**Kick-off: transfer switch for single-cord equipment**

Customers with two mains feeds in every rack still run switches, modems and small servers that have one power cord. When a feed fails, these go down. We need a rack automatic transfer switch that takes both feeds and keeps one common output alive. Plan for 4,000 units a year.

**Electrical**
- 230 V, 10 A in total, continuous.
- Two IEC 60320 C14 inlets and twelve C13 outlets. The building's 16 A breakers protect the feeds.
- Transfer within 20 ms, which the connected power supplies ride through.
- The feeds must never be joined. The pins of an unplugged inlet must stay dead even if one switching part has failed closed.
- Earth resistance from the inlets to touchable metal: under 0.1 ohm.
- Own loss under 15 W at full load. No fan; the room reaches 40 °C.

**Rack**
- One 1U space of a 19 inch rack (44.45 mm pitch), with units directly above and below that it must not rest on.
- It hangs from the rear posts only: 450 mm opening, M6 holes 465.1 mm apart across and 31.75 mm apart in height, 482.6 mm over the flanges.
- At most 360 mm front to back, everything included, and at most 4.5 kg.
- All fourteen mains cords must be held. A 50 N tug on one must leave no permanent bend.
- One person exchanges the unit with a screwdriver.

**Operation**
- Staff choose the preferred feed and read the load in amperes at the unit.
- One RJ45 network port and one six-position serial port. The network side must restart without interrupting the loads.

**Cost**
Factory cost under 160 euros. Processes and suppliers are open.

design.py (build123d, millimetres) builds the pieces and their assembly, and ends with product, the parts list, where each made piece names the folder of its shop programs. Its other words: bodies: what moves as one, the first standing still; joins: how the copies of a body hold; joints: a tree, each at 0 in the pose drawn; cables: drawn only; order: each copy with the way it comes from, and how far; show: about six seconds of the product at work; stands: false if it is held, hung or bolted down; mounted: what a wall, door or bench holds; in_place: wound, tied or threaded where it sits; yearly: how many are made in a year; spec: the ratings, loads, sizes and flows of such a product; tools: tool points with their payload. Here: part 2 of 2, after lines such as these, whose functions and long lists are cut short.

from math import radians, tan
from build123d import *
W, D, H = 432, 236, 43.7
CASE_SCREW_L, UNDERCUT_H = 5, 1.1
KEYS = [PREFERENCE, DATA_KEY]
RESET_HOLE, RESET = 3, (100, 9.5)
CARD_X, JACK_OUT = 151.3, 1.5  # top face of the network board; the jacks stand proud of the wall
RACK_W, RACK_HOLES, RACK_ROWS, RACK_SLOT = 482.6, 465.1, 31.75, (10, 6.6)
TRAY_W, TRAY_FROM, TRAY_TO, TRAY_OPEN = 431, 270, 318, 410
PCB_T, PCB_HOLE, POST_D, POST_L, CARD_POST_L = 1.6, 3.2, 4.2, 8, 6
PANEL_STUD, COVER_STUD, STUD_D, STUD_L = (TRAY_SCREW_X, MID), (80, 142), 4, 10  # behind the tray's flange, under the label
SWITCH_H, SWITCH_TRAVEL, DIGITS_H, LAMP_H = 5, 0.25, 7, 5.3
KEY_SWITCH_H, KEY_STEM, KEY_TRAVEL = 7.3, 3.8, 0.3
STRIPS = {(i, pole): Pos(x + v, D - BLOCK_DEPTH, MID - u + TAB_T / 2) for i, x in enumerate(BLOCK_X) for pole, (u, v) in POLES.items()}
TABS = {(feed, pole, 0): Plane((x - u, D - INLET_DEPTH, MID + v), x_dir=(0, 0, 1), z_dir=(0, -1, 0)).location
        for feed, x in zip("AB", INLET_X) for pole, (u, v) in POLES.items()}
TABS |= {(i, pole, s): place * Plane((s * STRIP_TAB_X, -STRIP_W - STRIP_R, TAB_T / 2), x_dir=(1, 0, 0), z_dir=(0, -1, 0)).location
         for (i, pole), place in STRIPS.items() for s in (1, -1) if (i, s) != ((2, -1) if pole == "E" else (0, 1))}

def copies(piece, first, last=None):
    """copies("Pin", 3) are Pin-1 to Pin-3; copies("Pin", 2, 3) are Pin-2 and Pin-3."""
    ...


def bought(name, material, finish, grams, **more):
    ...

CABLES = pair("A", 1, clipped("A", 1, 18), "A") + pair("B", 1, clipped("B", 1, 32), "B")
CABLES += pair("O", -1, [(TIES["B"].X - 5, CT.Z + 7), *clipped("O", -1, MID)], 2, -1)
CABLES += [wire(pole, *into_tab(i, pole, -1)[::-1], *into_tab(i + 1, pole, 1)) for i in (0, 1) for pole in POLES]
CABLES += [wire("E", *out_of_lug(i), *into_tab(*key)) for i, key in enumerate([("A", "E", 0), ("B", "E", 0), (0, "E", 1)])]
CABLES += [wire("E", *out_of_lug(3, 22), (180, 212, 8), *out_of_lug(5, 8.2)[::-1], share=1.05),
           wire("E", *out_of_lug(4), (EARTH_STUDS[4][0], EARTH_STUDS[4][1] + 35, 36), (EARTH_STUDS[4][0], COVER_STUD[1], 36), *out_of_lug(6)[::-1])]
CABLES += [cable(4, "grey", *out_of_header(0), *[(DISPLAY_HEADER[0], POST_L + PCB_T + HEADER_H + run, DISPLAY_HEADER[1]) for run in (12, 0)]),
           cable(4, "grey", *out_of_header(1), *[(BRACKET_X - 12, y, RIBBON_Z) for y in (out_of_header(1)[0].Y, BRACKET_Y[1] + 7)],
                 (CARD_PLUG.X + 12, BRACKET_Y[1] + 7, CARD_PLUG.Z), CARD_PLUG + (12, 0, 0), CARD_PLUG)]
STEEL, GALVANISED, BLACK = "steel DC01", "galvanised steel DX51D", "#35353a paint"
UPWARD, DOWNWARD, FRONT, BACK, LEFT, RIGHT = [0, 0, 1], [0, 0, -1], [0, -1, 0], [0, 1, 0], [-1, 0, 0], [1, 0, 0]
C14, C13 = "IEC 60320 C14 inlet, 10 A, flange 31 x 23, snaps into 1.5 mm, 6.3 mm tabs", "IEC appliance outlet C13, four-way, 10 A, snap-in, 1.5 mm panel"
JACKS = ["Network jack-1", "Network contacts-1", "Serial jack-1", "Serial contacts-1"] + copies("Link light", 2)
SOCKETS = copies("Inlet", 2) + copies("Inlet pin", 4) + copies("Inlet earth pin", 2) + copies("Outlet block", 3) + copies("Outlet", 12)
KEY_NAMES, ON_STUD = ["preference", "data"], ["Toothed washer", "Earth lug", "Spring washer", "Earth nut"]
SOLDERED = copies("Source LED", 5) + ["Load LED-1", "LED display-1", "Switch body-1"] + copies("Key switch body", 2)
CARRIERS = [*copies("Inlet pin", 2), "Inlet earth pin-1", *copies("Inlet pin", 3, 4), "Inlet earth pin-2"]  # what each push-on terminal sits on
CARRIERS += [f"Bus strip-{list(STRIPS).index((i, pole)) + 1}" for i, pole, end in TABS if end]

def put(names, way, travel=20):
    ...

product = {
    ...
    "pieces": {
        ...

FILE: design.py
        "Inlet": bought(C14, "PA6 V0", "black plastic", 7),
        "Inlet pin": bought(C14, "brass", "nickel", 1.3),
        "Inlet earth pin": bought(C14, "brass", "nickel", 1.5),
        "Outlet block": bought(C13, "PA6 V0", "black plastic", 30),
        "Outlet": bought(C13, "PA6 V0", "black plastic", 7),

        "Push-on terminal": bought("insulated push-on receptacle 6.3 x 0.8, 2.5 mm2, spring clip", "brass", "blue plastic", 1),
        "Cable tie": bought("nylon tie 2.5 wide, 80 N, closed round two wires", "pa66", "white plastic", 0.3),
        "Cable clip": bought("nylon P-clip 7 mm, 10 wide, M4, black", "pa6", "black plastic", 0.7, flexible=True),
        "Clip stud": {"bought": f"STUD M4x{STUD_L}"},
        "Clip washer": {"bought": "ISO7089 M4"},
        "Clip nut": {"bought": "ISO4032 M4"},
        "Earth stud": {"bought": f"STUD M4x{STUD_L}"},
        "Toothed washer": bought("toothed lock washer DIN 6798 A M4", "steel", "zinc steel", 0.2),
        "Earth lug": bought("bare ring terminal 2.5 mm2, M4", "copper, tinned", "tin", 1.2),
        "Spring washer": bought("spring lock washer M4, DIN 127 B, 4.1 x 7.6 x 0.9", "spring steel", "zinc steel", 0.2),
        "Earth nut": {"bought": "ISO4032 M4"},
        "Standoff": {"bought": f"STANDOFF M3x{POST_L}"},
        "Card standoff": {"bought": f"STANDOFF M3x{CARD_POST_L}"},
        "Clinch nut": {"bought": "CLINCH M4"},
        "Side nut": {"bought": "CLINCH M4", "finish": BLACK},
        "Board screw": {"bought": "ISO7045 M3x6"},
        "Case screw": bought(f"countersunk screw M3 x {CASE_SCREW_L}, undercut head, cross recess", "steel", "blackened steel", 0.3,
                             threads=[{"male": True, "d": 3, "pitch": 0.5, "from": [0, 0, -UNDERCUT_H], "to": [0, 0, -CASE_SCREW_L]}]),
        "Ear screw": {"bought": "ISO10642 M4x8", "finish": "blackened steel"},
        "Tray screw": {"bought": "ISO7045 M4x6", "finish": "blackened steel"},
    },
    "bodies": {"case": ["Pan-1"], "reset key": ["Switch button-1"],
               **{f"{key} key": [f"Key switch button-{i}", f"Key cap-{i}"] for i, key in enumerate(KEY_NAMES, 1)}},
    "joins": [
        # standoffs, studs and nuts are clinched, by a knurl and an undercut, before the sheet is coated
        *[[c, "Pan-1", "press"] for c in copies("Standoff", 12) + copies("Earth stud", 5) + copies("Clip stud", 4) + copies("Side nut", 26)],
        *[[c, "Card bracket-1", "press"] for c in copies("Card standoff", 4)],
        *[[c, "Rear panel-1", "press"] for c in copies("Clinch nut", 5) + ["Earth stud-6"]], ["Earth stud-7", "Cover-1", "press"],
        *[[f"Key cap-{i}", f"Key switch button-{i}", "press"] for i in (1, 2)],
        ["Overlay-1", "Pan-1", "glue"], ["Insulator-1", "Pan-1", "glue"], ["Label-1", "Cover-1", "glue"], ["Sticker-1", "Rear panel-1", "glue"],  # adhesive backing
        *[[c, "Rear panel-1", "snap"] for c in copies("Inlet", 2) + copies("Outlet block", 3)],
        *[[c, f"Outlet block-{i + 1}", "solder"] for c, (i, _) in zip(copies("Bus strip", 9), STRIPS)],  # to its brass tags
        *[[c, tab, "clamp"] for c, tab in zip(copies("Push-on terminal", len(TABS)), CARRIERS)],  # each is crimped to its wire and springs onto its tab
        *[[c, "Display board-1", "solder"] for c in SOLDERED],
        ["Network jack-1", "Network board-1", "solder"], ["Serial jack-1", "Network board-1", "solder"],
        ["Current transformer-1", "Power board-1", "solder"],
    ],
    "joints": [{"name": key, "type": "slide", "on": "case", "moves": f"{key} key", "at": [x, 0, z], "axis": BACK, "range": [0, travel]}
               for key, (x, z), travel in zip(KEY_NAMES + ["reset"], KEYS + [RESET], (KEY_TRAVEL, KEY_TRAVEL, SWITCH_TRAVEL))],
    "cables": CABLES,
    "order": [
        {"put": ["Pan-1"]},
        *[{"put": copies("Side nut", *ends), "path": [[x, 0, 0], [0, D, 0]]} for ends, x in (((1, 13), 20), ((14, 26), -20))],
        put(copies("Standoff", 8) + copies("Earth stud", 5) + copies("Clip stud", 4), DOWNWARD), put(copies("Standoff", 9, 12), FRONT),
        {"group": "display", "steps": [{"put": ["Display board-1"]}, put(SOLDERED + copies("Key switch button", 2) + ["Switch button-1"], FRONT),
                                       put(copies("Key cap", 2), FRONT)]},
        {"put": ["@display"], "path": [[0, 20, 0], [0, 0, 60]]},
        put(copies("Board screw", 9, 12), BACK),
        {"group": "network", "steps": [{"put": ["Network board-1"]}, put(JACKS, RIGHT)]},
        {"group": "card", "steps": [{"put": ["Card bracket-1"]}, put(copies("Card standoff", 4), LEFT), put(["@network"], RIGHT), put(copies("Board screw", 13, 16), RIGHT)]},
        {"put": ["@card"], "path": [[0, 20, 0], [0, 0, 60]]},
        put(copies("Case screw", 4, 5), DOWNWARD),
        put(["Insulator-1"], UPWARD, 60),
        {"group": "power", "steps": [{"put": ["Power board-1"]}, put(["Current transformer-1"], UPWARD)]},
        put(["@power"], UPWARD, 60), put(copies("Board screw", 8), UPWARD, 60),
        {"group": "rear", "steps": [{"put": ["Rear panel-1"]}, put(copies("Clinch nut", 5), FRONT), put(["Earth stud-6"], BACK),
                                    *[put([f"{piece}-6"], FRONT) for piece in ON_STUD], put(SOCKETS, BACK, 40), put(copies("Bus strip", 9), FRONT)]},
        put(["@rear"], BACK, 70),
        put(copies("Case screw", 3), DOWNWARD), put(["Case screw-6"], LEFT), put(["Case screw-7"], RIGHT),
        *[put(copies(piece, 5), UPWARD, 60) for piece in ON_STUD],
        put(copies("Push-on terminal", len(TABS)), FRONT), {"put": copies("Cable tie", 3), "in_place": "tied"},
        *[put(copies(piece, 4), UPWARD, 60) for piece in ("Cable clip", "Clip washer", "Clip nut")],
        {"group": "lid", "steps": [{"put": ["Cover-1"]}, put(["Earth stud-7"], UPWARD), *[put([f"{piece}-7"], DOWNWARD) for piece in ON_STUD]]},
        put(["@lid"], UPWARD), put(copies("Case screw", 8, 15), UPWARD),
        put(["Overlay-1"], FRONT), put(["Label-1"], UPWARD), put(["Sticker-1"], BACK),
        put(["Cord tray-1"], BACK), put(copies("Tray screw", 4), BACK, 100),
        put(["Ear-1"], RIGHT), put(copies("Ear screw", 4), RIGHT), put(["Ear-2"], LEFT), put(copies("Ear screw", 5, 8), LEFT),
    ],
    "show": [{"light": True, "seconds": 1.5},
             *[{"move": {key: to}, "seconds": 1} for key in KEY_NAMES for to in (KEY_TRAVEL, 0)]],
    "stands": False, "mounted": ["Ear-1", "Ear-2"],
    "spec": {
        "size": [RACK_W, TRAY_TO + JACK_OUT, H], "grams": 3800, "volts": 230, "watts": 9, "ip": 20,
        "mates": [["Ear-1", "rack 19 1U"], ["Inlet-1", "C14"], ["Outlet-1", "C13"], ["Network jack-1", "RJ45 jack"]],
        "swap": {"pull": BACK, "grip": "Cord tray-1", "tools": True},
        "amps": {"Bus strip-1": 10},  # the building's breaker protects each feed; only the two 24 V supplies have fuses here
        "live": {"Power board-1": 230, **{c: 230 for c, (_, pole) in zip(copies("Bus strip", 9), STRIPS) if pole != "E"}},
    },
}
